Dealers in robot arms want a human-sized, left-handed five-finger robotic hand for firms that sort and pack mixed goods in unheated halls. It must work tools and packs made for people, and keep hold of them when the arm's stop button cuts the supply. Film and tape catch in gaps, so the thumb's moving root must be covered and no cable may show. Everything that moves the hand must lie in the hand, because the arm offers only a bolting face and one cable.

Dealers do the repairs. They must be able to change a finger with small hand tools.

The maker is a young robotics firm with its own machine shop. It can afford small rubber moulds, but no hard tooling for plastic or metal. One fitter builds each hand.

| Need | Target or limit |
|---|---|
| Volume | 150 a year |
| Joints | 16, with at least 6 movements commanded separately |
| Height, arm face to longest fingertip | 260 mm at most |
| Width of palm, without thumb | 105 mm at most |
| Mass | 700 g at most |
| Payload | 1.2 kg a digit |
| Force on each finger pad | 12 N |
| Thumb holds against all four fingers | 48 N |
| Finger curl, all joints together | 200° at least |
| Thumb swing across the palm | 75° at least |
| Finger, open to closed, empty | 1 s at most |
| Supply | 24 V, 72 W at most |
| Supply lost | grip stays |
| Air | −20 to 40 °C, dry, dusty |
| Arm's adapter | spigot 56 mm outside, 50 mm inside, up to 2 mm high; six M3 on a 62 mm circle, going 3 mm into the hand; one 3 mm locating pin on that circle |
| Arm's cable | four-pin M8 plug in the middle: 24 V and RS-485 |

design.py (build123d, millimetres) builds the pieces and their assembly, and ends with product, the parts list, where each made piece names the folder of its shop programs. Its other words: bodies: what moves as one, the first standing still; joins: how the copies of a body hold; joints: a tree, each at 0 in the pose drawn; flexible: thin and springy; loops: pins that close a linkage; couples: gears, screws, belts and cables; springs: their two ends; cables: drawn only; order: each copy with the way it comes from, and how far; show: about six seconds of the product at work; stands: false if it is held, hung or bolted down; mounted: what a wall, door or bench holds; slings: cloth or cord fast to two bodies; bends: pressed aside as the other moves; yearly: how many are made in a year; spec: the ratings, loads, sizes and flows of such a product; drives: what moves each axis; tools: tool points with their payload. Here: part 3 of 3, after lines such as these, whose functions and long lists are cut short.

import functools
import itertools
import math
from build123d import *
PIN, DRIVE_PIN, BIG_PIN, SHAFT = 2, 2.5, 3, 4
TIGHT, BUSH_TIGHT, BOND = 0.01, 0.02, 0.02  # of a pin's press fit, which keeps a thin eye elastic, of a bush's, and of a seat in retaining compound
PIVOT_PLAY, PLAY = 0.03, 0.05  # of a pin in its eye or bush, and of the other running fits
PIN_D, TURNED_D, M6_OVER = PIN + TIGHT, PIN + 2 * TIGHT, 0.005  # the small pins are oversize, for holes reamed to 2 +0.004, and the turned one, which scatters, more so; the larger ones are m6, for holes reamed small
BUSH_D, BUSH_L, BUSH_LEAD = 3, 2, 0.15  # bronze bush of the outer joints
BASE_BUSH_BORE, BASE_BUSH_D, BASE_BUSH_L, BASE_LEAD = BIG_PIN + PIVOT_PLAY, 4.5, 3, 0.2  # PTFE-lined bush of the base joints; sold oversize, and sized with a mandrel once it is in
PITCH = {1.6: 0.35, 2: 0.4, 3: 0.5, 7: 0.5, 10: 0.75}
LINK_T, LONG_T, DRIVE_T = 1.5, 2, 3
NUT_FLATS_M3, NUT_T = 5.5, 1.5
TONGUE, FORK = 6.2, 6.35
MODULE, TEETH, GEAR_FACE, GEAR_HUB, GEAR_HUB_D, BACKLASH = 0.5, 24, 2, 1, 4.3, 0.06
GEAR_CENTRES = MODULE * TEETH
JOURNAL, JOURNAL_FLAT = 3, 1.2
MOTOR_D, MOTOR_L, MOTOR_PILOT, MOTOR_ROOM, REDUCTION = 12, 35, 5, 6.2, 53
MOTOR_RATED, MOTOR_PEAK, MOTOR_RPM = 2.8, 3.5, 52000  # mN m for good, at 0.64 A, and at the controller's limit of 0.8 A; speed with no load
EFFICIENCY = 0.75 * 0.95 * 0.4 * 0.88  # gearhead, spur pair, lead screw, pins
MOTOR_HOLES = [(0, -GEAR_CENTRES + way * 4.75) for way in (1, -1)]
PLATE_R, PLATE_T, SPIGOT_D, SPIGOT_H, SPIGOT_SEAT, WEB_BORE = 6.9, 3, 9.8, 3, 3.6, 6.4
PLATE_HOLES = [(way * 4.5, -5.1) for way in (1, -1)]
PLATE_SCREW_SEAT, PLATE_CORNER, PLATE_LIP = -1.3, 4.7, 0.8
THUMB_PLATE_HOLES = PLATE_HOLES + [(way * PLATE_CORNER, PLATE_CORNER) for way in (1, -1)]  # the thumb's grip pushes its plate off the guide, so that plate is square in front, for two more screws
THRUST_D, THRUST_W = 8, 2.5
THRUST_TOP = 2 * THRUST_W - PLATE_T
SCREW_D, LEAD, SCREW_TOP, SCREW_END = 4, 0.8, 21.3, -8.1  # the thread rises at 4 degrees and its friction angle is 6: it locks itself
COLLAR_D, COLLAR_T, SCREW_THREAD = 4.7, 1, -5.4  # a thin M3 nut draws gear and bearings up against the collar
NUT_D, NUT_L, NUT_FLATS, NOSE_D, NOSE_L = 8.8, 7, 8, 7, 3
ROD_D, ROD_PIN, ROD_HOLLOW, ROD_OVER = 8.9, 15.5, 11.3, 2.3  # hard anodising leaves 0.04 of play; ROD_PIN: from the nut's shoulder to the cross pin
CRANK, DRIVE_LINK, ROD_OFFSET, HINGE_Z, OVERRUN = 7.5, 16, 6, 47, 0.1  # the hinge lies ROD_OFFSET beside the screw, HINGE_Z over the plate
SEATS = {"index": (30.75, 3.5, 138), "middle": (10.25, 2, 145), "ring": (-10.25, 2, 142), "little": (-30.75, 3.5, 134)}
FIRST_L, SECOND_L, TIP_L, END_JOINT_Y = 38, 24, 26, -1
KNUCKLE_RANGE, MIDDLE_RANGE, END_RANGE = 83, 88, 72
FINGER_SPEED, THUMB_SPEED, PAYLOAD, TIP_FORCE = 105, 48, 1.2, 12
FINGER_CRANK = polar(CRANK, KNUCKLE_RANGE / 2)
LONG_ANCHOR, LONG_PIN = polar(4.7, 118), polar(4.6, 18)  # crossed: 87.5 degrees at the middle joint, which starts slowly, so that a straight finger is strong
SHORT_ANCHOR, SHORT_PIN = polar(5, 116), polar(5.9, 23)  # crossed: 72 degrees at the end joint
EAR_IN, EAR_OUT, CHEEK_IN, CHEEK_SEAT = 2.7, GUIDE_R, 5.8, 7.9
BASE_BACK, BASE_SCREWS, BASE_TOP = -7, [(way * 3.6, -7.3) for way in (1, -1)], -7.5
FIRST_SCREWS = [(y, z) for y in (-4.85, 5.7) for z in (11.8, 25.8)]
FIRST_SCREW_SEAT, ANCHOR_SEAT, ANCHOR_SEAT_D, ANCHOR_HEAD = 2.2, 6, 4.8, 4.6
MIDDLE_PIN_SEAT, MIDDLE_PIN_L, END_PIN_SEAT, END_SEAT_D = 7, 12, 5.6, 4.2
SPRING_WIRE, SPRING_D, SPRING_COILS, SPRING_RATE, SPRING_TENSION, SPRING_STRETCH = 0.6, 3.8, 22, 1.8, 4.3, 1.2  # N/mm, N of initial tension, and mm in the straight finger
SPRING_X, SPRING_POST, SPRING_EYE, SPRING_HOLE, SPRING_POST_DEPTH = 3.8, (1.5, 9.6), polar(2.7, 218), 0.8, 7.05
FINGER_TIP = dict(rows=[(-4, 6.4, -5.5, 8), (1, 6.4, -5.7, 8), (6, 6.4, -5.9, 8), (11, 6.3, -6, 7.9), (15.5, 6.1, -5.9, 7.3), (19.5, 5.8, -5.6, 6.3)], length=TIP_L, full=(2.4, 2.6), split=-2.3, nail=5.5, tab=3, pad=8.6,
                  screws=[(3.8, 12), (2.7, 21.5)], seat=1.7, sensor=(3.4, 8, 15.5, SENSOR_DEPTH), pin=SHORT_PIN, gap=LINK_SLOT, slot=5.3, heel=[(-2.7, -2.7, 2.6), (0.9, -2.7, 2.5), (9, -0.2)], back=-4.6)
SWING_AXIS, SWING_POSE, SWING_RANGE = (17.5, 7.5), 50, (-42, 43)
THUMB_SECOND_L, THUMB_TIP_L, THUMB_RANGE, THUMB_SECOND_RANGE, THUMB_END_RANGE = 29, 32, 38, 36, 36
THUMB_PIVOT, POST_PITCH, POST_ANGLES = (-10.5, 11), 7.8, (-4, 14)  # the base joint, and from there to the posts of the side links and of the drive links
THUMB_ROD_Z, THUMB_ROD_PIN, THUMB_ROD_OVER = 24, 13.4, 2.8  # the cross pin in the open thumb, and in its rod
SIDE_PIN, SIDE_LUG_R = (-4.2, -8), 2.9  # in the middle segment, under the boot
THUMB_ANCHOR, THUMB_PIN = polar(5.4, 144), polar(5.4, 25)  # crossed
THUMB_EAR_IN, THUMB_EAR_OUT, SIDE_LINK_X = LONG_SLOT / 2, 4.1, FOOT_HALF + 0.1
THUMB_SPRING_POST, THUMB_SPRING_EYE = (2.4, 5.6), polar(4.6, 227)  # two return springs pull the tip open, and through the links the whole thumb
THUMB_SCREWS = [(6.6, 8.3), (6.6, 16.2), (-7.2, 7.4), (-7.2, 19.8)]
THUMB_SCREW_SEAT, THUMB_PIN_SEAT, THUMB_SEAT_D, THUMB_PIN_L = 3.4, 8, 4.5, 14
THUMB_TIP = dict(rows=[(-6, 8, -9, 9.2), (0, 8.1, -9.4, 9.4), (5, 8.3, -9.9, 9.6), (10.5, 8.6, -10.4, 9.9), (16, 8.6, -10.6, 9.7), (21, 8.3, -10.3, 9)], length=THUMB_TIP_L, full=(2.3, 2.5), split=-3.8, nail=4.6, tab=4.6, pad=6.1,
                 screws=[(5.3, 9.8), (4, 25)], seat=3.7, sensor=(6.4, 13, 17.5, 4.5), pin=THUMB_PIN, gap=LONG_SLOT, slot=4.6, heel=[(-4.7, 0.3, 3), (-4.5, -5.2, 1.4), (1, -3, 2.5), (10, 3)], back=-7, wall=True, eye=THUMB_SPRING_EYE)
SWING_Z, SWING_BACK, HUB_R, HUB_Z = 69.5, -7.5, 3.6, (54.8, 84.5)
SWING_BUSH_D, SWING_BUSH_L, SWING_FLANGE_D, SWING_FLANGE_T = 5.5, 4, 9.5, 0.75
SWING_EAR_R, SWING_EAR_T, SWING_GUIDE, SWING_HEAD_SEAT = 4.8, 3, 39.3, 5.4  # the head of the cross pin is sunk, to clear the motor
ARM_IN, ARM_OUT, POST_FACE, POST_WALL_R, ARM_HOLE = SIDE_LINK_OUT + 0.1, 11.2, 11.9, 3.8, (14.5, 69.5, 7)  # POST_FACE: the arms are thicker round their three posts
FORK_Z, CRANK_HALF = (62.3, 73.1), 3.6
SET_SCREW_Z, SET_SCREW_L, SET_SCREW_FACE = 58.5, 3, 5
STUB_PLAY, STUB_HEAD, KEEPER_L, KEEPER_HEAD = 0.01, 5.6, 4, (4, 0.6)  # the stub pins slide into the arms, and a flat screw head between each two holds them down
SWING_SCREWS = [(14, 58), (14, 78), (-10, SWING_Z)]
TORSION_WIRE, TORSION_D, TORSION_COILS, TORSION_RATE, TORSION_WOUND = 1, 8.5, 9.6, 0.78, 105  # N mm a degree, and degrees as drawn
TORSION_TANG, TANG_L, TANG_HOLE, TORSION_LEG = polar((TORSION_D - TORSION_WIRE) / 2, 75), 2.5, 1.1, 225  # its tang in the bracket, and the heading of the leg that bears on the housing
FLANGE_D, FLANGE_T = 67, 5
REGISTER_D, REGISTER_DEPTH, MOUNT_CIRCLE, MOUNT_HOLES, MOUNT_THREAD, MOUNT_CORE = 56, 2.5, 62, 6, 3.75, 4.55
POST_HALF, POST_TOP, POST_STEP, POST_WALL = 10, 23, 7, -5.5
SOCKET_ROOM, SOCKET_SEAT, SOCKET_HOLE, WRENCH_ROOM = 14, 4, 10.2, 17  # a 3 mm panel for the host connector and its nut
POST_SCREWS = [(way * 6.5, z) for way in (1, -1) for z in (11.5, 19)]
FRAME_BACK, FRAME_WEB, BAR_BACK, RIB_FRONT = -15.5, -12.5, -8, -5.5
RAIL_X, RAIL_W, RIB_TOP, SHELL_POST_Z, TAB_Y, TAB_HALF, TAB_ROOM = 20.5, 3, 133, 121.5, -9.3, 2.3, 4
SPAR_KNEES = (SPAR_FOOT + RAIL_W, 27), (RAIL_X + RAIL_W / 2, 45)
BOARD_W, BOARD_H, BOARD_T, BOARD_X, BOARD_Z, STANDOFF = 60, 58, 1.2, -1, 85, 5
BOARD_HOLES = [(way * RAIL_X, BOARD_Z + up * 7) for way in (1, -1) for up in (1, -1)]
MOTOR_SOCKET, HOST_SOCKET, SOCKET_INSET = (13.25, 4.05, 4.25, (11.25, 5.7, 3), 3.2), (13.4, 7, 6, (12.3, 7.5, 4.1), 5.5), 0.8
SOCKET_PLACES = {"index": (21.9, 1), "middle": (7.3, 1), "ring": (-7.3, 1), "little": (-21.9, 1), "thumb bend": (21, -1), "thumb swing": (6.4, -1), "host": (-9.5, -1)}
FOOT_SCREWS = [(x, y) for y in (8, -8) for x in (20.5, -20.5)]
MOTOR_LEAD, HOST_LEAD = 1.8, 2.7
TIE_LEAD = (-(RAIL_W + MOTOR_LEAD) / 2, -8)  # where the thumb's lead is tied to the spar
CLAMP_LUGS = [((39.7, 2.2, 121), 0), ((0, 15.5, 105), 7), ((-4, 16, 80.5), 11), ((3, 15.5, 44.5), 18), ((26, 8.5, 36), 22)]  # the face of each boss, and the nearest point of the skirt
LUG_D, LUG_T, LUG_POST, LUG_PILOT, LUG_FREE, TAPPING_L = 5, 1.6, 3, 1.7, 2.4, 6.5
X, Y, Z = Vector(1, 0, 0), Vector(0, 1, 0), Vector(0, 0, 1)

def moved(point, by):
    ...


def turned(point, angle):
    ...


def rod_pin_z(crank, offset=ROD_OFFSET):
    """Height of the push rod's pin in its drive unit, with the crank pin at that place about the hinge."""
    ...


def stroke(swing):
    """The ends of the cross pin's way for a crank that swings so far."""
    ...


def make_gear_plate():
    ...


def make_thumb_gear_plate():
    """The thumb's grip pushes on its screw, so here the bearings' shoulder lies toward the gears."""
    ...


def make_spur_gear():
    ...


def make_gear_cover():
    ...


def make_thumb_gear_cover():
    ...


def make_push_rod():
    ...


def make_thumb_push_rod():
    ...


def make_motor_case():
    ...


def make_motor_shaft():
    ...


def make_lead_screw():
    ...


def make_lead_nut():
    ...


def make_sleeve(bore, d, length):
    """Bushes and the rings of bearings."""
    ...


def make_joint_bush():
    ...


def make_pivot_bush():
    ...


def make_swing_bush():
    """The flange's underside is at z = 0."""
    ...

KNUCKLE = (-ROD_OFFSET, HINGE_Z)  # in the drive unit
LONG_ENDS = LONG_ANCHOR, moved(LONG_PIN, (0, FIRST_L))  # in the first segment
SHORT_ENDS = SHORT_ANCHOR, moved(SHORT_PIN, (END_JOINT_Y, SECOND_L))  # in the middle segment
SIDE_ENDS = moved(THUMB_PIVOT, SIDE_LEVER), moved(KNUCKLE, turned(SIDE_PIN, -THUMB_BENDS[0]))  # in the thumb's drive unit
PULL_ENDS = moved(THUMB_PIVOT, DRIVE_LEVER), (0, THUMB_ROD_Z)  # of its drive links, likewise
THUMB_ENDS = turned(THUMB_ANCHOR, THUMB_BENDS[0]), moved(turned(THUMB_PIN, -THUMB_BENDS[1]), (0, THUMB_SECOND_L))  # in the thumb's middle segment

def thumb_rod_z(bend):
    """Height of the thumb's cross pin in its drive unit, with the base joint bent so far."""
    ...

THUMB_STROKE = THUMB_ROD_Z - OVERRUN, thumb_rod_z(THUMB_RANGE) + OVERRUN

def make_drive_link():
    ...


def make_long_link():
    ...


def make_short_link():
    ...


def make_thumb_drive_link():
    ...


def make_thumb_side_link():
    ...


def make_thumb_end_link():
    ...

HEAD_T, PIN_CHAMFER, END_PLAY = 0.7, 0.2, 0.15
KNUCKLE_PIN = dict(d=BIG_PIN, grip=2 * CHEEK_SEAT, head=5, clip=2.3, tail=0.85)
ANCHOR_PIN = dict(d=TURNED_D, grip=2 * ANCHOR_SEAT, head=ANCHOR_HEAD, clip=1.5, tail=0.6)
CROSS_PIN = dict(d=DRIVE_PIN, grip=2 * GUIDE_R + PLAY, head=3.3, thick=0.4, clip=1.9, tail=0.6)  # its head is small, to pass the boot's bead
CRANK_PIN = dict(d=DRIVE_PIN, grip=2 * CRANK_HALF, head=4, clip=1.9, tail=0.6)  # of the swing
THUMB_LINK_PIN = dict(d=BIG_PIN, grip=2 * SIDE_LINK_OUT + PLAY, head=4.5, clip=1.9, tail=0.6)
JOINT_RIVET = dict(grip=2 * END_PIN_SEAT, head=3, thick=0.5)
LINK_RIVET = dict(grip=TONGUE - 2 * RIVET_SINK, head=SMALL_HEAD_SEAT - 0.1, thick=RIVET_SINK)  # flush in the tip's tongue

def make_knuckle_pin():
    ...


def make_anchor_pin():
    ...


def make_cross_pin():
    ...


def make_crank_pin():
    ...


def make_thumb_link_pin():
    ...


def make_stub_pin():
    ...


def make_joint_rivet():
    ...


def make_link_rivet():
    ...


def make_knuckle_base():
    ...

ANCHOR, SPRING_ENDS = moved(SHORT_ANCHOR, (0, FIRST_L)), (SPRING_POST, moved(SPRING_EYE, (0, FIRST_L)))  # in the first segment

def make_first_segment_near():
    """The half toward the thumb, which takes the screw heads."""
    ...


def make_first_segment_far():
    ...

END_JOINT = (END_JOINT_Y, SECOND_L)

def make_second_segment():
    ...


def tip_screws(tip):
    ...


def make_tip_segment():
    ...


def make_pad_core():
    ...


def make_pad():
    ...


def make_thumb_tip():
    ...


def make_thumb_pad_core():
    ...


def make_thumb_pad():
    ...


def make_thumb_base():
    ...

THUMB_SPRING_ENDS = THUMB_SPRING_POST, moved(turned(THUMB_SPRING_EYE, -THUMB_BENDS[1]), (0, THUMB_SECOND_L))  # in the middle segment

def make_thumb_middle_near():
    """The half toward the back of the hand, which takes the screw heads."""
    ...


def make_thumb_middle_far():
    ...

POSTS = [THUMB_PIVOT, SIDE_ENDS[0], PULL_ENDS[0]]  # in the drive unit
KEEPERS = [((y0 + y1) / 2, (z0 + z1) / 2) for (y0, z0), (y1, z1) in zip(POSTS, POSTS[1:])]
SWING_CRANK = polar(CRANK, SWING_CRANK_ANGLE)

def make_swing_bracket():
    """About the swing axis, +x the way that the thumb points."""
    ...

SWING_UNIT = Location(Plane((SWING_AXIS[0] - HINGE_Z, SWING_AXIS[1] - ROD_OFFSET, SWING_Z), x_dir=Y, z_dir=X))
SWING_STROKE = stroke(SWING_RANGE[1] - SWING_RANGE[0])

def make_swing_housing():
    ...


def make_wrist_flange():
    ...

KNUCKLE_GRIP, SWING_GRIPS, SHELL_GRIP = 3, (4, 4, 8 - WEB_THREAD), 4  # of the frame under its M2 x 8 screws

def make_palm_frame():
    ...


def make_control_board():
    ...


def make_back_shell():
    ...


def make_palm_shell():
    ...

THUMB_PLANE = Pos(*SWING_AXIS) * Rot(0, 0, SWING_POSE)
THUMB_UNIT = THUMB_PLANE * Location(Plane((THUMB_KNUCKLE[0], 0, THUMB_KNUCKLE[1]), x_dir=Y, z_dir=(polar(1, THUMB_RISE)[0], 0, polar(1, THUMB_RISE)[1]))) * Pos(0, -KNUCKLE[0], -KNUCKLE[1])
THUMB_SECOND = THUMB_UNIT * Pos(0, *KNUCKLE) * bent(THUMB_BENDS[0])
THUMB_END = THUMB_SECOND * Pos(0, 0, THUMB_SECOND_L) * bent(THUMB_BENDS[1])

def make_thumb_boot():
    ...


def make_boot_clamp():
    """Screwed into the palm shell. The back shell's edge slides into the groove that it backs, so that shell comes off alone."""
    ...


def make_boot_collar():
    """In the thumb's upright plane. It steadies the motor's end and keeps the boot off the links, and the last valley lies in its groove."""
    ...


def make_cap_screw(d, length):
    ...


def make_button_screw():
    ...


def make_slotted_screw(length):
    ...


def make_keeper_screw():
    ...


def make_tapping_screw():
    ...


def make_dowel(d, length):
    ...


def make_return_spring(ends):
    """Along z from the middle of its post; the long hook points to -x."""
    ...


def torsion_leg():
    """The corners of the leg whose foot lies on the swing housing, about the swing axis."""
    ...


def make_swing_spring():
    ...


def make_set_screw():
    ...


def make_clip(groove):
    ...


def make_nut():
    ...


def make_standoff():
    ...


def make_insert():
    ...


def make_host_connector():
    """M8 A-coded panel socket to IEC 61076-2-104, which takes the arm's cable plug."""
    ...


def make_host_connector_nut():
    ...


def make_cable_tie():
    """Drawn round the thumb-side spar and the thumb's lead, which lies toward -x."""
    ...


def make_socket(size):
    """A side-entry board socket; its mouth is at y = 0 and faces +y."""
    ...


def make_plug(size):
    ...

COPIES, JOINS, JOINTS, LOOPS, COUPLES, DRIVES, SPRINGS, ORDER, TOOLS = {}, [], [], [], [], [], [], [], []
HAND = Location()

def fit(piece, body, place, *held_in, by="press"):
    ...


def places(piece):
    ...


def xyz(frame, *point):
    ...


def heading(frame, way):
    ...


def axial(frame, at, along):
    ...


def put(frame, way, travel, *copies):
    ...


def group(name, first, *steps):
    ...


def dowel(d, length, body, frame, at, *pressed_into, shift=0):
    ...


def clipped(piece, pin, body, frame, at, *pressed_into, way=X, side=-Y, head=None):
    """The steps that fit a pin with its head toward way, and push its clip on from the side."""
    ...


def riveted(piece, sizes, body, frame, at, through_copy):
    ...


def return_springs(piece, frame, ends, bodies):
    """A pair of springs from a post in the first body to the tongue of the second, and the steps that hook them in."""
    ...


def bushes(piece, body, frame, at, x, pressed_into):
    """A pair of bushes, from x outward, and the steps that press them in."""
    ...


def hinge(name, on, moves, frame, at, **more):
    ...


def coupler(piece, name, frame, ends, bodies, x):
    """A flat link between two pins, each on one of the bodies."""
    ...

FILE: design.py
def screw_drive(name, body, unit, pieces, holes, rod_at, pin_z, ends):
    """Lead screw, push rod, gears and gear motor. Gives the rod, the step that slides it into its guide, the steps that close the guide's foot, and the motor."""
    rod_body, screw_body, motor_body = f"{name} rod", f"{name} screw", f"{name} motor"
    motor_at, gear_z = unit * Pos(0, -GEAR_CENTRES), -PLATE_T - GEAR_FACE - GEAR_HUB
    plate, cover, rod = fit(pieces[0], body, unit), fit(pieces[1], body, unit), fit(pieces[2], rod_body, rod_at)
    screw, nut = fit("Lead screw", screw_body, unit), fit("Lead nut", rod_body, rod_at)
    bearings = [(fit("Thrust bearing outer ring", body, unit * Pos(0, 0, z), plate, by="glue"), fit("Thrust bearing inner ring", screw_body, unit * Pos(0, 0, z))) for z in (THRUST_TOP - THRUST_W, -PLATE_T)]
    motor, shaft = fit("Gear motor", body, motor_at), fit("Gear motor shaft", motor_body, motor_at * Rot(0, 0, 180 / TEETH))
    wheel, pinion = fit("Spur gear", screw_body, unit * Pos(0, 0, gear_z)), fit("Spur gear", motor_body, motor_at * Pos(0, 0, gear_z) * Rot(0, 0, 180 / TEETH), shaft, by="glue")
    motor_screws, plate_screws = [[fit("Cap screw M1.6x4", body, axial(unit, (x, y, PLATE_SCREW_SEAT), -Z)) for x, y in spots] for spots in (MOTOR_HOLES, holes)]
    JOINS.append([cover, plate, "snap"])
    JOINTS.append({"name": rod_body, "type": "slide", "on": body, "moves": rod_body, "at": xyz(unit, 0, 0, pin_z), "axis": heading(unit, Z), "range": [round(z - pin_z, 3) for z in ends]})
    JOINTS.extend({"name": moves, "type": "hinge", "on": body, "moves": moves, "at": xyz(frame, 0, 0, 0), "axis": heading(unit, Z)} for moves, frame in ((screw_body, unit), (motor_body, motor_at)))
    COUPLES.append({"follows": screw_body, "drive": rod_body, "ratio": -360 / LEAD, "between": [screw, nut], "unit": True})
    COUPLES.append({"follows": motor_body, "drive": screw_body, "ratio": -1, "between": [pinion, wheel]})
    way = 1 if holes == THUMB_PLATE_HOLES else -1  # the side of the plate from which the bearings go in
    spindle = group(f"{name} screw and rod", [screw, nut], put(unit, Z, 14, rod))
    head = group(f"{name} motor and plate", [plate], *[put(unit, Z * way, 7, *pair) for pair in bearings[::-way]], put(unit, Z, 8, motor, shaft), put(unit, -Z, 6, *motor_screws))
    steps = [put(unit, -Z, 40, head), put(unit, -Z, 6, *plate_screws), put(unit, -Z, 8, wheel), put(unit, -Z, 4, fit("Nut M3", screw_body, unit * Pos(0, 0, gear_z - NUT_T))), put(unit, -Z, 5, pinion), put(unit, -Z, 12, cover)]
    return rod, put(unit, -Z, 42, spindle), steps, [motor, shaft]


def drive_unit(name, unit, guide_copy, crank, crank_body, ends, turn=0, **pin_place):
    """A screw drive in the palm, with its drive link; turn is that of the linkage about the screw."""
    linkage, pin_z, rod_body = unit * Rot(0, 0, turn), rod_pin_z(crank), f"{name} rod"
    rod, slide_in, close, motor = screw_drive(name, "palm", unit, ("Gear plate", "Gear cover", "Push rod"), PLATE_HOLES, linkage * Pos(0, 0, pin_z - ROD_PIN), pin_z, ends)
    drive_link = coupler("Drive link", f"{name} drive link", linkage, ((0, pin_z), moved(KNUCKLE, crank)), (rod_body, crank_body), -DRIVE_T / 2)
    return group(f"{name} drive", [guide_copy], slide_in, put(unit, Z, 22, drive_link), *clipped("Cross pin", CROSS_PIN, rod_body, linkage, (0, pin_z), rod, side=Y, **pin_place), *close), motor


def tip_group(name, frame, pieces, tip, screw_length):
    body = f"{name} tip"
    segment, core, rubber = [fit(piece, body, frame) for piece in pieces]
    JOINS.append([rubber, core, "overmould"])
    cushion = group(f"{name} pad", [core], put(frame, Y, 10, rubber))
    screws = [fit(f"Slotted screw M1.6x{screw_length}", body, axial(frame, (x, tip["split"] - tip["seat"], z), -Y)) for x, z in tip_screws(tip)]
    TOOLS.append({"on": rubber, "at": xyz(frame, 0, tip["rows"][-1][3], tip["rows"][-1][0]), "payload_kg": PAYLOAD})
    return segment, [*bushes("Joint bush", body, frame, (0, 0), TONGUE / 2 - BUSH_L, segment), put(frame, Y, 8, cushion), put(frame, -Y, 10, *screws)]


def drive(joint, by, speed, lever=FINGER_CRANK[0]):
    """Rated where the screw's lever is shortest, at the end of its way."""
    rated, peak = [round(torque * REDUCTION * math.tau / LEAD * EFFICIENCY * lever / 1000, 2) for torque in (MOTOR_RATED, MOTOR_PEAK)]
    DRIVES.append({"joint": joint, "by": by, "rated": rated, "peak": peak, "speed": speed, "brake": False})


def finger(name, knuckle):
    first, second, tip = (f"{name} {part}" for part in ("first", "second", "tip"))
    at_base = Pos(*knuckle)
    unit, at_middle = at_base * Pos(0, -KNUCKLE[0], -KNUCKLE[1]), at_base * Pos(0, 0, FIRST_L)
    at_end = at_middle * Pos(0, *END_JOINT)
    hinge(f"{name} knuckle", "palm", first, at_base, (0, 0), range=[0, KNUCKLE_RANGE])
    hinge(f"{name} middle joint", first, second, at_middle, (0, 0), range=[0, MIDDLE_RANGE])
    hinge(f"{name} end joint", second, tip, at_end, (0, 0), range=[0, END_RANGE])
    base = fit("Knuckle base", "palm", unit)
    actuator, motor = drive_unit(name, unit, base, FINGER_CRANK, first, stroke(KNUCKLE_RANGE))
    drive(f"{name} knuckle", motor, FINGER_SPEED)
    near, far, middle = fit("First segment, near half", first, at_base), fit("First segment, far half", first, at_base), fit("Second segment", second, at_middle)
    long_link = coupler("Long link", f"{name} long link", at_base, LONG_ENDS, ("palm", second), -LONG_T / 2)
    short_link = coupler("Short link", f"{name} short link", at_middle, SHORT_ENDS, (first, tip), -LINK_T / 2)
    segment, steps = tip_group(name, at_end, ("Tip segment", "Pad core", "Finger pad"), FINGER_TIP, 4)
    end = group(f"{name} tip", [segment], *steps, put(at_end, -Z, 10, short_link), riveted("Link rivet", LINK_RIVET, tip, at_end, SHORT_PIN, segment))
    outer = group(f"{name} outer segments", [middle], *bushes("Joint bush", second, at_middle, (0, 0), TONGUE / 2 - BUSH_L, middle), put(at_middle, (0, 0.3, 1), 30, end), riveted("Joint rivet", JOINT_RIVET, second, at_end, (0, 0), middle),
                  put(at_middle, -Z, 10, long_link), put(at_middle, X, 8, dowel(BIG_PIN, 6, second, at_middle, LONG_PIN, middle)))
    screws = [fit("Slotted screw M1.6x6", first, axial(at_base, (FIRST_SCREW_SEAT, y, z), X)) for y, z in FIRST_SCREWS]
    shut_in = [dowel(DRIVE_PIN, 8, first, at_base, FINGER_CRANK, near, far), dowel(PIN, 14, first, at_base, SPRING_POST), dowel(PIN, MIDDLE_PIN_L, first, at_middle, (0, 0), far)]
    module = group(f"{name} finger", [actuator], *bushes("Base bush", "palm", at_base, (0, 0), EAR_IN, base), put(at_base, Z, 12, outer), put(at_base, X, 13, dowel(BIG_PIN, 10, "palm", at_base, LONG_ANCHOR, base)),
                   *return_springs("Return spring", at_base, SPRING_ENDS, (first, second)), put(at_base, -X, 12, far), put(at_base, X, 15, *shut_in), put(at_base, X, 12, near), put(at_base, X, 14, *screws),
                   *clipped("Anchor pin", ANCHOR_PIN, first, at_base, ANCHOR, near, far), *clipped("Knuckle pin", KNUCKLE_PIN, first, at_base, (0, 0), near, far))
    fixing = [fit("Cap screw M2x8", "palm", axial(at_base, (x, BASE_BACK - KNUCKLE_GRIP, z), -Y)) for x, z in BASE_SCREWS]
    return [put(HAND, Y, 40, module), put(HAND, -Y, 14, *fixing)]


def thumb_digit(swing):
    """The thumb from its base joint outward, with the links that go to the bracket."""
    base_body, middle, tip, rod_body = "thumb base", "thumb second", "thumb tip", "thumb bend rod"
    hinge("thumb base joint", swing, base_body, THUMB_UNIT, THUMB_PIVOT, range=[0, THUMB_RANGE])  # near the end the pad closes on the palm's rim or the index knuckle
    hinge("thumb middle joint", base_body, middle, THUMB_SECOND, (0, 0), range=[0, THUMB_SECOND_RANGE])
    hinge("thumb end joint", middle, tip, THUMB_END, (0, 0), range=[0, THUMB_END_RANGE])
    base, pieces = fit("Thumb base", base_body, THUMB_UNIT), ("Thumb gear plate", "Thumb gear cover", "Thumb push rod")
    rod, slide_in, close, motor = screw_drive("thumb bend", base_body, THUMB_UNIT, pieces, THUMB_PLATE_HOLES, THUMB_UNIT * Pos(0, 0, THUMB_ROD_Z - THUMB_ROD_PIN), THUMB_ROD_Z, THUMB_STROKE)
    drive("thumb base joint", motor, THUMB_SPEED, (thumb_rod_z(THUMB_RANGE + 0.5) - thumb_rod_z(THUMB_RANGE - 0.5)) / math.radians(1))
    near, far = fit("Thumb middle segment, near half", middle, THUMB_SECOND), fit("Thumb middle segment, far half", middle, THUMB_SECOND)
    end_link = coupler("Thumb end link", "thumb end link", THUMB_SECOND, THUMB_ENDS, (base_body, tip), -LONG_T / 2)
    segment, steps = tip_group("thumb", THUMB_END, ("Thumb tip segment", "Thumb pad core", "Thumb pad"), THUMB_TIP, 6)
    end = group("thumb tip", [segment], *steps, put(THUMB_END, -Z, 10, end_link), riveted("Link rivet", LINK_RIVET, tip, THUMB_END, THUMB_PIN, segment))
    screws = [fit("Slotted screw M1.6x6", middle, axial(THUMB_SECOND, (-THUMB_SCREW_SEAT, y, z), -X)) for y, z in THUMB_SCREWS]
    shut_in = [dowel(BIG_PIN, THUMB_PIN_L, middle, THUMB_SECOND, (0, 0), near, far), dowel(PIN, THUMB_PIN_L, middle, THUMB_END, (0, 0), near, far), dowel(PIN, 14, middle, THUMB_SECOND, THUMB_SPRING_POST)]
    steps = [*bushes("Base bush", base_body, THUMB_UNIT, KNUCKLE, THUMB_EAR_IN, base), *bushes("Pivot bush", base_body, THUMB_UNIT, THUMB_PIVOT, SIDE_LINK_X, base), slide_in,
             put(THUMB_UNIT, Z, 35, fit("Boot collar", base_body, THUMB_PLANE, base, by="glue")), put(THUMB_SECOND, Z, 12, end), put(THUMB_UNIT, X, 10, dowel(PIN, 8, base_body, THUMB_UNIT, moved(KNUCKLE, THUMB_ANCHOR), base)),
             *return_springs("Thumb return spring", THUMB_SECOND, THUMB_SPRING_ENDS, (middle, tip)), put(THUMB_UNIT, X, 12, far), put(THUMB_UNIT, -X, 16, *shut_in), put(THUMB_UNIT, -X, 12, near), put(THUMB_UNIT, -X, 14, *screws)]
    backward = Vector(0, *SIDE_ENDS[0]) - Vector(0, *SIDE_ENDS[1])
    for side, way in (("near", -1), ("far", 1)):
        x = way * (SIDE_LINK_X + LONG_T / 2) - LONG_T / 2
        side_link = coupler("Thumb side link", f"thumb {side} link", THUMB_UNIT, SIDE_ENDS, (swing, middle), x)
        steps += [{"put": [side_link], "path": [heading(THUMB_UNIT, backward * 0.5), heading(THUMB_UNIT, X * way * 10)]},
                  put(THUMB_UNIT, X * way, 6, coupler("Thumb drive link", f"thumb {side} drive link", THUMB_UNIT, PULL_ENDS, (swing, rod_body), x))]
    steps += clipped("Thumb link pin", THUMB_LINK_PIN, middle, THUMB_SECOND, SIDE_PIN, near, far) + clipped("Thumb link pin", THUMB_LINK_PIN, rod_body, THUMB_UNIT, PULL_ENDS[1], rod, side=Y)
    return group("thumb", [base], *steps, *close)


def thumb():
    swing, (ax, ay) = "thumb bracket", SWING_AXIS
    swing_linkage, crank = SWING_UNIT * Rot(0, 0, 90), turned(SWING_CRANK, SWING_POSE + 90)
    JOINTS.append({"name": "thumb swing", "type": "hinge", "on": "palm", "moves": swing, "at": [ax, ay, SWING_Z], "axis": [0, 0, 1], "range": list(SWING_RANGE)})
    housing, bracket, spring = fit("Swing housing", "palm", HAND), fit("Swing bracket", swing, THUMB_PLANE), fit("Swing spring", "palm", Pos(ax, ay))
    swing_drive, motor = drive_unit("thumb swing", SWING_UNIT, housing, crank, swing, SWING_STROKE, turn=90, way=-X, head=SWING_HEAD_SEAT + PLAY)
    drive("thumb swing", motor, FINGER_SPEED)
    SPRINGS.append({"copy": spring, "from": ["palm", xyz(Pos(ax, ay), *torsion_leg()[-1])], "to": [swing, xyz(THUMB_PLANE, *TORSION_TANG, FORK_Z[1] - TANG_L)]})
    fork = group("thumb bracket", [bracket], put(HAND, Z, 16, spring))
    shaft = dowel(SHAFT, 40, swing, swing_linkage, KNUCKLE, shift=sum(HUB_Z) / 2 - SWING_Z)
    set_screw = fit("Set screw M2x3", swing, axial(THUMB_PLANE, (0, -SHAFT / 2 - SET_SCREW_L, SET_SCREW_Z), -Y))
    # The flanges lie inside the ears, where the hub holds the bushes in
    bearings = [{"put": [fit("Swing bush", "palm", axial(HAND, (ax, ay, z + way * (PLAY + SWING_FLANGE_T)), -Z * way), housing)], "path": [[0, 0, -4 * way], [0, 14, 0]]} for z, way in zip(HUB_Z, (-1, 1))]
    steps = [*bearings, put(HAND, X, 30, fork), *clipped("Crank pin", CRANK_PIN, swing, swing_linkage, moved(KNUCKLE, crank), bracket, way=-X, side=Z), put(HAND, Z, 42, shaft), put(THUMB_PLANE, -Y, 5, set_screw), put(THUMB_UNIT, Z, 35, thumb_digit(swing))]
    for way in (X, -X):  # with these four screws out, the six pins slide out and the thumb comes off
        steps += [put(THUMB_UNIT, way, 8, *[fit(piece, swing, axial(THUMB_UNIT, Vector(0, *at) + way * x, way)) for at in spots]) for piece, spots, x in (("Stub pin", POSTS, POST_FACE), ("Keeper screw M2x4", KEEPERS, POST_FACE + HEAD_T))]
    fixing = [fit("Cap screw M2x8", "palm", axial(HAND, (x, SWING_BACK - grip, z), -Y)) for (x, z), grip in zip(SWING_SCREWS, SWING_GRIPS)]
    return [put(HAND, Y, 30, group("thumb with its swing", [swing_drive], *steps)), put(HAND, -Y, 14, *fixing)]


BOARD = Location(Plane((BOARD_X, FRAME_BACK - STANDOFF, BOARD_Z), x_dir=X, z_dir=-Y))
SOCKETS = {name: BOARD * Pos(x, way * (BOARD_H / 2 - SOCKET_INSET), BOARD_T) * Rot(0, 0, 90 - 90 * way) for name, (x, way) in SOCKET_PLACES.items()}
KNEE_LOW, KNEE_HIGH = [Vector(x, 0, z) for x, z in SPAR_KNEES]
TIE = Location(Plane((KNEE_LOW + KNEE_HIGH) / 2, x_dir=Y.cross(KNEE_HIGH - KNEE_LOW), z_dir=KNEE_HIGH - KNEE_LOW)) * Pos(-RAIL_W / 2)


def electronics():
    board = fit("Control board", "palm", BOARD)
    sockets, plugs = [], {1: [], -1: []}
    for name, place in SOCKETS.items():
        kind = "Host" if name == "host" else "Motor"
        sockets.append(fit(f"{kind} socket", "palm", place, board, by="solder"))
        plugs[SOCKET_PLACES[name][1]].append(fit(f"{kind} plug", "palm", place, sockets[-1]))
    controller = group("controller", [board], put(BOARD, Z, 6, *sockets))
    standoffs = [fit("Standoff", "palm", axial(HAND, (x, FRAME_BACK, z), -Y)) for x, z in BOARD_HOLES]
    screws = [fit("Cap screw M2x4", "palm", axial(BOARD, (x - BOARD_X, z - BOARD_Z, BOARD_T), Z)) for x, z in BOARD_HOLES]
    tie = {"put": [fit("Cable tie", "palm", TIE, "Palm frame-1", by="tie")], "in_place": "tied"}
    return [put(HAND, -Y, 6, *standoffs), put(HAND, -Y, 10, controller), put(HAND, -Y, 6, *screws), put(HAND, Z, 7, *plugs[1]), put(HAND, -Z, 7, *plugs[-1]), tie]


def covers(board_steps):
    palm, back, boot, clamp = [fit(piece, "palm", HAND) for piece in ("Palm shell", "Back shell", "Thumb boot", "Boot clamp ring")]
    posts = [(way * RAIL_X, RIB_FRONT, SHELL_POST_Z) for way in (1, -1)]
    halves = {}
    for shell, way in ((palm, 1), (back, -1)):
        feet = [fit("Insert", "palm", axial(HAND, (x, y, FLANGE_T), -Z), shell) for x, y in FOOT_SCREWS if y * way > 0]
        more = [put(HAND, -Y, 5, *[fit("Insert", "palm", axial(HAND, at, -Y), shell) for at in posts])] if way > 0 else []
        halves[way] = group(shell[:-2].lower(), [shell], put(HAND, -Z, 5, *feet), *more)
    # The boot's bead is stretched over the ring, and the shells' edges slide into its groove; nothing is glued
    JOINS.append([boot, clamp, "snap"])
    sleeve = group("boot", [clamp], put(THUMB_PLANE, X, 30, boot))
    lug_screws = [fit("Tapping screw 2.2x6.5", "palm", axial(HAND, (x, y - LUG_T, z), -Y)) for (x, y, z), k in CLAMP_LUGS]
    over_thumb = {"put": [sleeve], "path": [heading(THUMB_PLANE, (50, 0, 8)), heading(THUMB_PLANE, (60, 0, 45))]}
    return [over_thumb, put(HAND, Y, 110, halves[1]), put(HAND, -Y, 18, *[fit("Cap screw M2x8", "palm", axial(HAND, (x, y - SHELL_GRIP, z), -Y)) for x, y, z in posts]),
            put(HAND, -Y, 40, *lug_screws), *board_steps, put(HAND, -Y, 45, halves[-1]),
            put(HAND, Z, 20, *[fit("Cap screw M2x8", "palm", Pos(way * RAIL_X, TAB_Y - 1.2, RIB_TOP + 2)) for way in (1, -1)]),
            put(HAND, -Z, 12, *[fit("Cap screw M2x8", "palm", axial(HAND, (x, y, REGISTER_DEPTH), -Z)) for x, y in FOOT_SCREWS])]


MAIN_ORDER = [{"put": [fit("Wrist flange", "palm", HAND)]}, put(HAND, -Z, 24, fit("Host connector", "palm", axial(HAND, (0, 0, SOCKET_SEAT), -Z))),
              put(HAND, Z, 20, fit("Host connector nut", "palm", axial(HAND, (0, 0, POST_STEP - 2), -Z))), put(HAND, -Y, 20, fit("Palm frame", "palm", HAND)),
              put(HAND, -Y, 10, *[fit("Button screw M3x8", "palm", axial(HAND, (x, FRAME_BACK, z), -Y)) for x, z in POST_SCREWS]),
              *[step for name, knuckle in SEATS.items() for step in finger(name, knuckle)], *thumb(), *covers(electronics())]

if __name__ == "__main__":
    assembly = Compound(children=[
        *[place * piece for piece in [make_wrist_flange()] for place in places("Wrist flange")],  # Wrist flange
        *[place * piece for piece in [make_palm_frame()] for place in places("Palm frame")],  # Palm frame
        *[place * piece for piece in [make_back_shell()] for place in places("Back shell")],  # Back shell
        *[place * piece for piece in [make_palm_shell()] for place in places("Palm shell")],  # Palm shell
        *[place * piece for piece in [make_thumb_boot()] for place in places("Thumb boot")],  # Thumb boot
        *[place * piece for piece in [make_boot_clamp()] for place in places("Boot clamp ring")],  # Boot clamp ring
        *[place * piece for piece in [make_boot_collar()] for place in places("Boot collar")],  # Boot collar
        *[place * piece for piece in [make_control_board()] for place in places("Control board")],  # Control board
        *[place * piece for piece in [make_gear_plate()] for place in places("Gear plate")],  # Gear plate
        *[place * piece for piece in [make_gear_cover()] for place in places("Gear cover")],  # Gear cover
        *[place * piece for piece in [make_spur_gear()] for place in places("Spur gear")],  # Spur gear
        *[place * piece for piece in [make_push_rod()] for place in places("Push rod")],  # Push rod
        *[place * piece for piece in [make_drive_link()] for place in places("Drive link")],  # Drive link
        *[place * piece for piece in [make_knuckle_base()] for place in places("Knuckle base")],  # Knuckle base
        *[place * piece for piece in [make_first_segment_near()] for place in places("First segment, near half")],  # First segment, near half
        *[place * piece for piece in [make_first_segment_far()] for place in places("First segment, far half")],  # First segment, far half
        *[place * piece for piece in [make_second_segment()] for place in places("Second segment")],  # Second segment
        *[place * piece for piece in [make_tip_segment()] for place in places("Tip segment")],  # Tip segment
        *[place * piece for piece in [make_pad_core()] for place in places("Pad core")],  # Pad core
        *[place * piece for piece in [make_pad()] for place in places("Finger pad")],  # Finger pad
        *[place * piece for piece in [make_long_link()] for place in places("Long link")],  # Long link
        *[place * piece for piece in [make_short_link()] for place in places("Short link")],  # Short link
        *[place * piece for piece in [make_joint_bush()] for place in places("Joint bush")],  # Joint bush
        *[place * piece for piece in [make_knuckle_pin()] for place in places("Knuckle pin")],  # Knuckle pin
        *[place * piece for piece in [make_anchor_pin()] for place in places("Anchor pin")],  # Anchor pin
        *[place * piece for piece in [make_cross_pin()] for place in places("Cross pin")],  # Cross pin
        *[place * piece for piece in [make_joint_rivet()] for place in places("Joint rivet")],  # Joint rivet
        *[place * piece for piece in [make_link_rivet()] for place in places("Link rivet")],  # Link rivet
        *[place * piece for piece in [make_swing_housing()] for place in places("Swing housing")],  # Swing housing
        *[place * piece for piece in [make_swing_bracket()] for place in places("Swing bracket")],  # Swing bracket
        *[place * piece for piece in [make_crank_pin()] for place in places("Crank pin")],  # Crank pin
        *[place * piece for piece in [make_thumb_base()] for place in places("Thumb base")],  # Thumb base
        *[place * piece for piece in [make_pivot_bush()] for place in places("Pivot bush")],  # Pivot bush
        *[place * piece for piece in [make_thumb_gear_plate()] for place in places("Thumb gear plate")],  # Thumb gear plate
        *[place * piece for piece in [make_thumb_gear_cover()] for place in places("Thumb gear cover")],  # Thumb gear cover
        *[place * piece for piece in [make_thumb_push_rod()] for place in places("Thumb push rod")],  # Thumb push rod
        *[place * piece for piece in [make_thumb_drive_link()] for place in places("Thumb drive link")],  # Thumb drive link
        *[place * piece for piece in [make_thumb_middle_near()] for place in places("Thumb middle segment, near half")],  # Thumb middle segment, near half
        *[place * piece for piece in [make_thumb_middle_far()] for place in places("Thumb middle segment, far half")],  # Thumb middle segment, far half
        *[place * piece for piece in [make_thumb_tip()] for place in places("Thumb tip segment")],  # Thumb tip segment
        *[place * piece for piece in [make_thumb_pad_core()] for place in places("Thumb pad core")],  # Thumb pad core
        *[place * piece for piece in [make_thumb_pad()] for place in places("Thumb pad")],  # Thumb pad
        *[place * piece for piece in [make_thumb_side_link()] for place in places("Thumb side link")],  # Thumb side link
        *[place * piece for piece in [make_thumb_end_link()] for place in places("Thumb end link")],  # Thumb end link
        *[place * piece for piece in [make_stub_pin()] for place in places("Stub pin")],  # Stub pin
        *[place * piece for piece in [make_thumb_link_pin()] for place in places("Thumb link pin")],  # Thumb link pin
        *[place * piece for piece in [make_motor_case()] for place in places("Gear motor")],  # Gear motor
        *[place * piece for piece in [make_motor_shaft()] for place in places("Gear motor shaft")],  # Gear motor shaft
        *[place * piece for piece in [make_lead_screw()] for place in places("Lead screw")],  # Lead screw
        *[place * piece for piece in [make_lead_nut()] for place in places("Lead nut")],  # Lead nut
        *[place * piece for piece in [make_return_spring(SPRING_ENDS)] for place in places("Return spring")],  # Return spring
        *[place * piece for piece in [make_return_spring(THUMB_SPRING_ENDS)] for place in places("Thumb return spring")],  # Thumb return spring
        *[place * piece for piece in [make_swing_spring()] for place in places("Swing spring")],  # Swing spring
        *[place * piece for piece in [make_sleeve(5.2, THRUST_D, THRUST_W)] for place in places("Thrust bearing outer ring")],  # Thrust bearing outer ring
        *[place * piece for piece in [make_sleeve(JOURNAL, 5, THRUST_W)] for place in places("Thrust bearing inner ring")],  # Thrust bearing inner ring
        *[place * piece for piece in [make_swing_bush()] for place in places("Swing bush")],  # Swing bush
        *[place * piece for piece in [make_sleeve(BASE_BUSH_BORE, BASE_BUSH_D + BUSH_TIGHT, BASE_BUSH_L)] for place in places("Base bush")],  # Base bush
        *[place * piece for piece in [make_slotted_screw(4)] for place in places("Slotted screw M1.6x4")],  # Slotted screw M1.6x4

        *[place * piece for piece in [make_slotted_screw(6)] for place in places("Slotted screw M1.6x6")],  # Slotted screw M1.6x6
        *[place * piece for piece in [make_cap_screw(1.6, 4)] for place in places("Cap screw M1.6x4")],  # Cap screw M1.6x4
        *[place * piece for piece in [make_cap_screw(2, 4)] for place in places("Cap screw M2x4")],  # Cap screw M2x4
        *[place * piece for piece in [make_cap_screw(2, 8)] for place in places("Cap screw M2x8")],  # Cap screw M2x8
        *[place * piece for piece in [make_button_screw()] for place in places("Button screw M3x8")],  # Button screw M3x8
        *[place * piece for piece in [make_keeper_screw()] for place in places("Keeper screw M2x4")],  # Keeper screw M2x4
        *[place * piece for piece in [make_tapping_screw()] for place in places("Tapping screw 2.2x6.5")],  # Tapping screw 2.2x6.5
        *[place * piece for piece in [make_set_screw()] for place in places("Set screw M2x3")],  # Set screw M2x3
        *[place * piece for piece in [make_dowel(2, 8)] for place in places("Dowel pin 2x8")],  # Dowel pin 2x8
        *[place * piece for piece in [make_dowel(2, 12)] for place in places("Dowel pin 2x12")],  # Dowel pin 2x12
        *[place * piece for piece in [make_dowel(2, 14)] for place in places("Dowel pin 2x14")],  # Dowel pin 2x14
        *[place * piece for piece in [make_dowel(2.5, 8)] for place in places("Dowel pin 2.5x8")],  # Dowel pin 2.5x8
        *[place * piece for piece in [make_dowel(3, 6)] for place in places("Dowel pin 3x6")],  # Dowel pin 3x6
        *[place * piece for piece in [make_dowel(3, 10)] for place in places("Dowel pin 3x10")],  # Dowel pin 3x10
        *[place * piece for piece in [make_dowel(3, 14)] for place in places("Dowel pin 3x14")],  # Dowel pin 3x14
        *[place * piece for piece in [make_dowel(4, 40)] for place in places("Dowel pin 4x40")],  # Dowel pin 4x40
        *[place * piece for piece in [make_nut()] for place in places("Nut M3")],  # Nut M3
        *[place * piece for piece in [make_clip(2.3)] for place in places("Clip")],  # Clip
        *[place * piece for piece in [make_clip(1.9)] for place in places("Clip 1.9")],  # Clip 1.9
        *[place * piece for piece in [make_clip(1.5)] for place in places("Clip 1.5")],  # Clip 1.5
        *[place * piece for piece in [make_insert()] for place in places("Insert")],  # Insert
        *[place * piece for piece in [make_standoff()] for place in places("Standoff")],  # Standoff
        *[place * piece for piece in [make_host_connector()] for place in places("Host connector")],  # Host connector
        *[place * piece for piece in [make_host_connector_nut()] for place in places("Host connector nut")],  # Host connector nut
        *[place * piece for piece in [make_cable_tie()] for place in places("Cable tie")],  # Cable tie
        *[place * piece for piece in [make_socket(MOTOR_SOCKET)] for place in places("Motor socket")],  # Motor socket
        *[place * piece for piece in [make_plug(MOTOR_SOCKET)] for place in places("Motor plug")],  # Motor plug
        *[place * piece for piece in [make_socket(HOST_SOCKET)] for place in places("Host socket")],  # Host socket
        *[place * piece for piece in [make_plug(HOST_SOCKET)] for place in places("Host plug")],  # Host plug
    ])

SILVER, BRONZE, PATINA, BLACK, PAINT = "polished aluminium", "#4e3814 anodised", "#4e3814 bronze", "black anodised", "#26272b paint"
ALLOY, PIN_STEEL, RIVET_STEEL, LINK_BRONZE = "aluminium 7075-T6", "alloy steel 42CrMo4", "stainless steel 304", "phosphor bronze"
MOTOR = f"brushless coreless planetary gear motor {MOTOR_D} x {MOTOR_L}, {REDUCTION}:1, 24 V 12 W, {MOTOR_RATED} mN m and {MOTOR_RPM} rpm at the motor, Hall sensors, cold grease"
LEAD_SCREW = f"miniature trapezoidal lead screw {SCREW_D} x {LEAD}, self-locking, stainless steel with a bronze nut, 600 N, collar, journal and M3 end ground to drawing"
TORSION = f"torsion spring {TORSION_WIRE} x {TORSION_D}, {TORSION_COILS} coils, one tang and one leg, {TORSION_RATE} N mm a degree, wound up {TORSION_WOUND} degrees as fitted, shot-peened galvanised music wire"
THRUST = "angular contact ball bearing 3 x 8 x 2.5 for feed screws, one of a matched pair, 670 N axial"
HOST = "circular connector M8 A, 4 pins, panel, front mount, 30 V, 3 A"


def made(folder, material, finish, **more):
    return {"folder": folder, "material": material, "finish": finish, **more}


def bought(name, material, finish, grams, *threads):
    return {"bought": name, "material": material, "finish": finish, "grams": grams, **({"threads": list(threads)} if threads else {})}


def thread(male, d, z0, z1, x=0, y=0):
    return {"male": male, "d": d, "pitch": PITCH[d], "from": [x, y, z0], "to": [x, y, z1]}


def dowel_pin(d, length):
    name = f"oversize hardened dowel pin {PIN_D} x {length:g}, steel, ground" if d == PIN else f"hardened dowel pin {d:g} m6 x {length:g}, steel, ISO 8734"
    return bought(name, "hardened steel, 60 HRC", "ground steel", round(0.0062 * d * d * length, 2))


def extension_spring(ends, grams):
    name = f"extension spring {SPRING_WIRE} x {SPRING_D}, {SPRING_COILS} coils, one reduced loop and one long hook, free length {math.dist(*ends) - SPRING_STRETCH:.1f}, {SPRING_RATE} N/mm, initial tension {SPRING_TENSION} N, galvanised music wire"
    return bought(name, "spring steel", "zinc steel", grams)


def lead(d, *way):
    return {"d": d, "finish": "black rubber", "through": [[body, xyz(frame, *at), heading(frame, Vector(along).normalized())] for body, frame, at, along in way]}


def into_plug(name):
    wide, deep, high, (plug_w, plug_l, plug_h), entry = HOST_SOCKET if name == "host" else MOTOR_SOCKET
    return "palm", SOCKETS[name], (0, plug_l - entry, high / 2), (0, -1, 0)


# The hand's electrics
# 24 V, 3 A: from the arm through the M8 socket and the host lead to J1, then fuse and suppressor. The arm's stop button cuts this rail.
# 3.3 V, 0.6 A: from the board's step-down converter, for the controller, its memory, the RS-485 driver, the Hall sensors and the optional fingertip sensors.
# Motors: index J2 U4, middle J3 U5, ring J4 U6, little J5 U7, thumb bend J6 U8, thumb swing J7 U9. Each three-phase bridge switches at 100 kHz through a choke in each phase,
# a sixth of a period after its neighbour, and has 20 uF of ceramic capacitors under it for its ripple;
# the controller reads its shunt and holds the mean current to 0.8 A a motor, and the hand to 3 A. It lowers that limit by the pose, from the Hall count,
# so that a finger's pad presses with 15 N at most and the thumb's with 30 N: four fingers then put 600 N into the open thumb's screw and 490 N in a pinch.
# A motor lead has eight cores in thin PTFE: three AWG 28, good for 1.3 A, for the phases, and five AWG 30 for the supply and the signals of the Hall sensors, which the controller counts.
# The host lead has four AWG 24 cores, good for 3 A: 24 V, ground and the RS-485 pair, which the array D4 clamps at J1.
# There is no fan and no brake: the screws lock themselves, so the motors are switched off once the grip is made, and it holds through a stop.
# When the rail drops, a capacitor behind a diode keeps the controller alive for 25 ms; it brakes the motors and writes the six counts to the memory U10, so the hand wakes knowing its pose.
# J8 is the header for the optional sensors, which this version hasn't; no lead goes to it.
SENSOR_Z, MOTOR_BACK = 33.5, -GEAR_CENTRES - MOTOR_D / 2
CABLES = [lead(HOST_LEAD, ("palm", HAND, (0, 0, SOCKET_SEAT + 15), (0, 0, 1)), ("palm", HAND, (-6, -12.5, 41), (-0.4, -0.8, 0.45)), into_plug("host"))]
for name, (x, y, z) in SEATS.items():
    socket_x, start = BOARD_X + SOCKET_PLACES[name][0], z - HINGE_Z + SENSOR_Z
    CABLES.append(lead(MOTOR_LEAD, ("palm", HAND, (x, y + ROD_OFFSET + MOTOR_BACK, start), (0, -1, 0)), ("palm", HAND, (x + (socket_x - x) * 0.3, -18.5, start * 0.4 + 76), ((socket_x - x) / 10, -1, (120 - start) / 16)), into_plug(name)))
CABLES.append(lead(MOTOR_LEAD, ("palm", SWING_UNIT, (-4.24, -GEAR_CENTRES - 4.24, SENSOR_Z), (-1, -1, 0)), ("palm", HAND, (3.4, -15, 48), (0, -1, 0)), into_plug("thumb swing")))
CABLES.append(lead(MOTOR_LEAD, ("thumb base", THUMB_UNIT, (0, MOTOR_BACK, SENSOR_Z), (0, -0.5, -1)), *[("thumb base", THUMB_UNIT, (0, MOTOR_BACK - gap, z), (0, 0, -1)) for gap, z in ((1.2, 28), (1.2, 9), (3.2, -2))],
                   ("thumb bracket", THUMB_PLANE, (8, 0, 46.5), (-1, 0, -0.6)), ("palm", HAND, (10, 4, 27), (-0.45, -1, -0.1)), ("palm", TIE, (*TIE_LEAD, -1.5), (0, 0, 1)), ("palm", TIE, (*TIE_LEAD, 1.5), (0, 0, 1)),
                   ("palm", HAND, (16.5, -16, 46), (0.2, -1, 0.4)), into_plug("thumb bend")))

BODIES = {"palm": []}
for piece, copies in COPIES.items():
    for k, (body, place) in enumerate(copies):
        BODIES.setdefault(body, []).append(f"{piece}-{k + 1}")

product = {
    "name": "Five-finger linkage hand, left",
    "yearly": 150,
    "pieces": {
        "Wrist flange": made("wrist_flange", ALLOY, BLACK),
        "Palm frame": made("palm_frame", ALLOY, BLACK),
        "Back shell": made("back_shell", "PA12", PAINT),
        "Palm shell": made("palm_shell", "PA12", PAINT),
        "Thumb boot": made("thumb_boot", "silicone", "black rubber"),
        "Boot clamp ring": made("boot_clamp", "PA12", "black plastic"),
        "Boot collar": made("boot_collar", "PA12", "black plastic"),
        "Control board": made("control_board", "FR4", "green plastic"),
        "Gear plate": made("gear_plate", ALLOY, "aluminium"),
        "Gear cover": made("gear_cover", "PA12", "black plastic"),
        "Spur gear": made("spur_gear", "alloy steel 42CrMo4", "steel"),
        "Push rod": made("push_rod", ALLOY, BRONZE),
        "Drive link": made("drive_link", LINK_BRONZE, PATINA),
        "Knuckle base": made("knuckle_base", ALLOY, BRONZE),
        "First segment, near half": made("first_segment_near", ALLOY, SILVER),
        "First segment, far half": made("first_segment_far", ALLOY, SILVER),
        "Second segment": made("second_segment", ALLOY, SILVER),
        "Tip segment": made("tip_segment", ALLOY, SILVER),
        "Pad core": made("pad_core", "aluminium 6061-T6", BLACK),
        "Finger pad": made("finger_pad", "silicone", "black rubber"),
        "Long link": made("long_link", LINK_BRONZE, PATINA),
        "Short link": made("short_link", LINK_BRONZE, PATINA),
        "Joint bush": made("joint_bush", "phosphor bronze", "bronze"),
        "Knuckle pin": made("knuckle_pin", PIN_STEEL, "bronze"),
        "Anchor pin": made("anchor_pin", "stainless steel 303", "blackened steel"),
        "Cross pin": made("cross_pin", PIN_STEEL, "blackened steel"),
        "Joint rivet": made("joint_rivet", RIVET_STEEL, "stainless steel", set=True),
        "Link rivet": made("link_rivet", RIVET_STEEL, "stainless steel", set=True),
        "Swing housing": made("swing_housing", ALLOY, BRONZE),
        "Swing bracket": made("swing_bracket", ALLOY, BRONZE),
        "Crank pin": made("crank_pin", PIN_STEEL, "blackened steel"),
        "Thumb base": made("thumb_base", ALLOY, BRONZE),
        "Pivot bush": made("pivot_bush", "phosphor bronze", "bronze"),
        "Thumb gear plate": made("thumb_gear_plate", ALLOY, "aluminium"),
        "Thumb gear cover": made("thumb_gear_cover", "PA12", "black plastic"),
        "Thumb push rod": made("thumb_push_rod", ALLOY, BRONZE),
        "Thumb drive link": made("thumb_drive_link", LINK_BRONZE, PATINA),
        "Thumb middle segment, near half": made("thumb_middle_near", ALLOY, SILVER),
        "Thumb middle segment, far half": made("thumb_middle_far", ALLOY, SILVER),
        "Thumb tip segment": made("thumb_tip", ALLOY, SILVER),
        "Thumb pad core": made("thumb_pad_core", "aluminium 6061-T6", BLACK),
        "Thumb pad": made("thumb_pad", "silicone", "black rubber"),
        "Thumb side link": made("thumb_side_link", LINK_BRONZE, PATINA),
        "Thumb end link": made("thumb_end_link", LINK_BRONZE, PATINA),
        "Stub pin": made("stub_pin", PIN_STEEL, "blackened steel"),
        "Thumb link pin": made("thumb_link_pin", PIN_STEEL, "blackened steel"),
        "Gear motor": bought(MOTOR, "steel", "stainless steel", 16.5, *[thread(False, 1.6, 0, 3.5, x, y + GEAR_CENTRES) for x, y in MOTOR_HOLES]),
        "Gear motor shaft": bought(MOTOR, "steel", "steel", 0.6),
        "Lead screw": bought(LEAD_SCREW, "stainless steel 303", "stainless steel", 2.3, thread(True, JOURNAL, SCREW_THREAD, SCREW_END)),
        "Lead nut": bought(LEAD_SCREW, "phosphor bronze", "bronze", 3.6, thread(True, NOSE_D, 0, NOSE_L)),
        "Return spring": extension_spring(SPRING_ENDS, 0.54),
        "Thumb return spring": extension_spring(THUMB_SPRING_ENDS, 0.53),
        "Swing spring": bought(TORSION, "spring steel", "zinc steel", 1.5),
        "Thrust bearing outer ring": bought(THRUST, "steel", "steel", 0.4),
        "Thrust bearing inner ring": bought(THRUST, "steel", "steel", 0.2),
        "Swing bush": bought("flanged plain bush 4 x 5.5 x 4, flange 9.5, plastic", "filled pa6 with solid lubricant", "dark grey plastic", 0.12),
        "Base bush": bought("wrapped composite bush 3 x 4.5 x 3", "mild steel strip with sintered bronze and PTFE lining", "tin-plated steel", 0.2),
        **{f"Slotted screw M1.6x{n}": bought(f"spectacle screw M1.6 x {n}, head 2.5, slotted, stainless", "stainless steel 304", "blackened steel", 0.1, thread(True, 1.6, 0, -n)) for n in (4, 6)},
        **{piece: {"bought": "ISO4762 " + piece.split()[-1]} for piece in COPIES if piece.startswith("Cap screw")},
        **{piece: dowel_pin(*map(float, piece.split()[-1].split("x"))) for piece in COPIES if piece.startswith("Dowel pin")},
        "Button screw M3x8": {"bought": "ISO7380 M3x8"},
        "Keeper screw M2x4": bought(f"wafer-head screw M2 x {KEEPER_L}, head {KEEPER_HEAD[0]} x {KEEPER_HEAD[1]}, cross recess, stainless", "stainless steel 304", "blackened steel", 0.13, thread(True, 2, 0, -KEEPER_L)),
        "Tapping screw 2.2x6.5": {"bought": "TAPPING 2.2x6.5"},
        "Set screw M2x3": {"bought": "ISO4026 M2x3"},
        "Nut M3": {"bought": "ISO4035 M3"},
        "Clip": {"bought": "DIN6799 2.3"},
        "Clip 1.9": {"bought": "DIN6799 1.9"},
        "Clip 1.5": {"bought": "DIN6799 1.5"},
        "Insert": {"bought": "INSERT M2x4"},
        "Standoff": bought("male-female hexagon standoff M2 x 5 + 3, 4 across flats, brass", "brass", "brass", 0.58, thread(True, 2, -0.6, -3), thread(False, 2, STANDOFF, 1.5)),
        "Host connector": bought(HOST, "brass, nickel plated", "nickel", 6.3, thread(True, 10, -12, 0)),
        "Host connector nut": bought(HOST, "brass, nickel plated", "nickel", 1, thread(False, 10, -4.5, -2)),
        "Cable tie": {**bought("cable tie 2.5 x 100, nylon, 80 N", "pa66", "natural white nylon", 0.3), "flexible": True},
        "Motor socket": bought("JST GH socket SM08B-GHS-TB, 8 ways, 50 V 1 A", "PA9T", "white plastic", 0.3),
        "Motor plug": bought("JST GH plug GHR-08V-S with crimp contacts, 50 V 1 A", "PBT", "white plastic", 0.2),
        "Host socket": bought("JST XH socket S4B-XH-SM4-TB, 4 ways, 250 V 3 A", "PA9T", "white plastic", 0.7),
        "Host plug": bought("JST XH plug XHP-4 with crimp contacts, 250 V 3 A", "PA6", "white plastic", 0.4),
    },
    "bodies": BODIES,
    "joins": JOINS,  # every thread in metal is locked with compound, which is not listed
    "joints": JOINTS,
    "loops": LOOPS,
    "couples": COUPLES,
    "drives": DRIVES,
    "springs": SPRINGS,
    "tools": TOOLS,
    "order": ORDER + MAIN_ORDER,
    # The boot is clamped to the shells, its last valley lies in the collar's groove and the bead of its lip in that of the middle segment; the bracket, with the heads that stand out of it, presses its wall aside.
    "slings": [["Thumb boot-1", "palm", "thumb base"], ["Thumb boot-1", "thumb base", "thumb second"]],
    "bends": [["Thumb boot-1", other] for other in BODIES["thumb bracket"] if other.startswith(("Swing bracket", "Stub pin", "Keeper screw"))],
    "cables": CABLES,
    "show": [
        {"move": {"thumb swing": -25}, "seconds": 0.6},
        {"move": {"index knuckle": 72, "middle knuckle": 78, "ring knuckle": KNUCKLE_RANGE, "little knuckle": KNUCKLE_RANGE, "thumb base joint": 20}, "seconds": 0.9},
        {"move": {**{f"{name} knuckle": 0 for name in SEATS}, "thumb base joint": 0}, "seconds": 0.9},
        {"move": {"thumb swing": 30}, "seconds": 0.8},
        {"move": {"index knuckle": 46, "thumb base joint": 14, "middle knuckle": 30, "ring knuckle": 20, "little knuckle": 10}, "seconds": 0.7},
        {"move": {"index knuckle": 0, "middle knuckle": 0, "ring knuckle": 0, "little knuckle": 0, "thumb swing": 40, "thumb base joint": 24}, "seconds": 1},
        {"move": {"thumb swing": 0, "thumb base joint": 0}, "seconds": 0.9},
    ],
    "stands": False,
    "mounted": ["Wrist flange-1"],
    "spec": {"grams": 540, "volts": 24, "watts": 72, "size": [None, None, 233], "mates": [["Wrist flange-1", f"PCD {MOUNT_CIRCLE}"]],
             "loads": [{"on": pad, "newtons": fingers * TIP_FORCE, "way": heading(frame, -Y)} for pad, frame, fingers in (("Finger pad-2", HAND, 1), ("Thumb pad-1", THUMB_END, len(SEATS)))]},
}
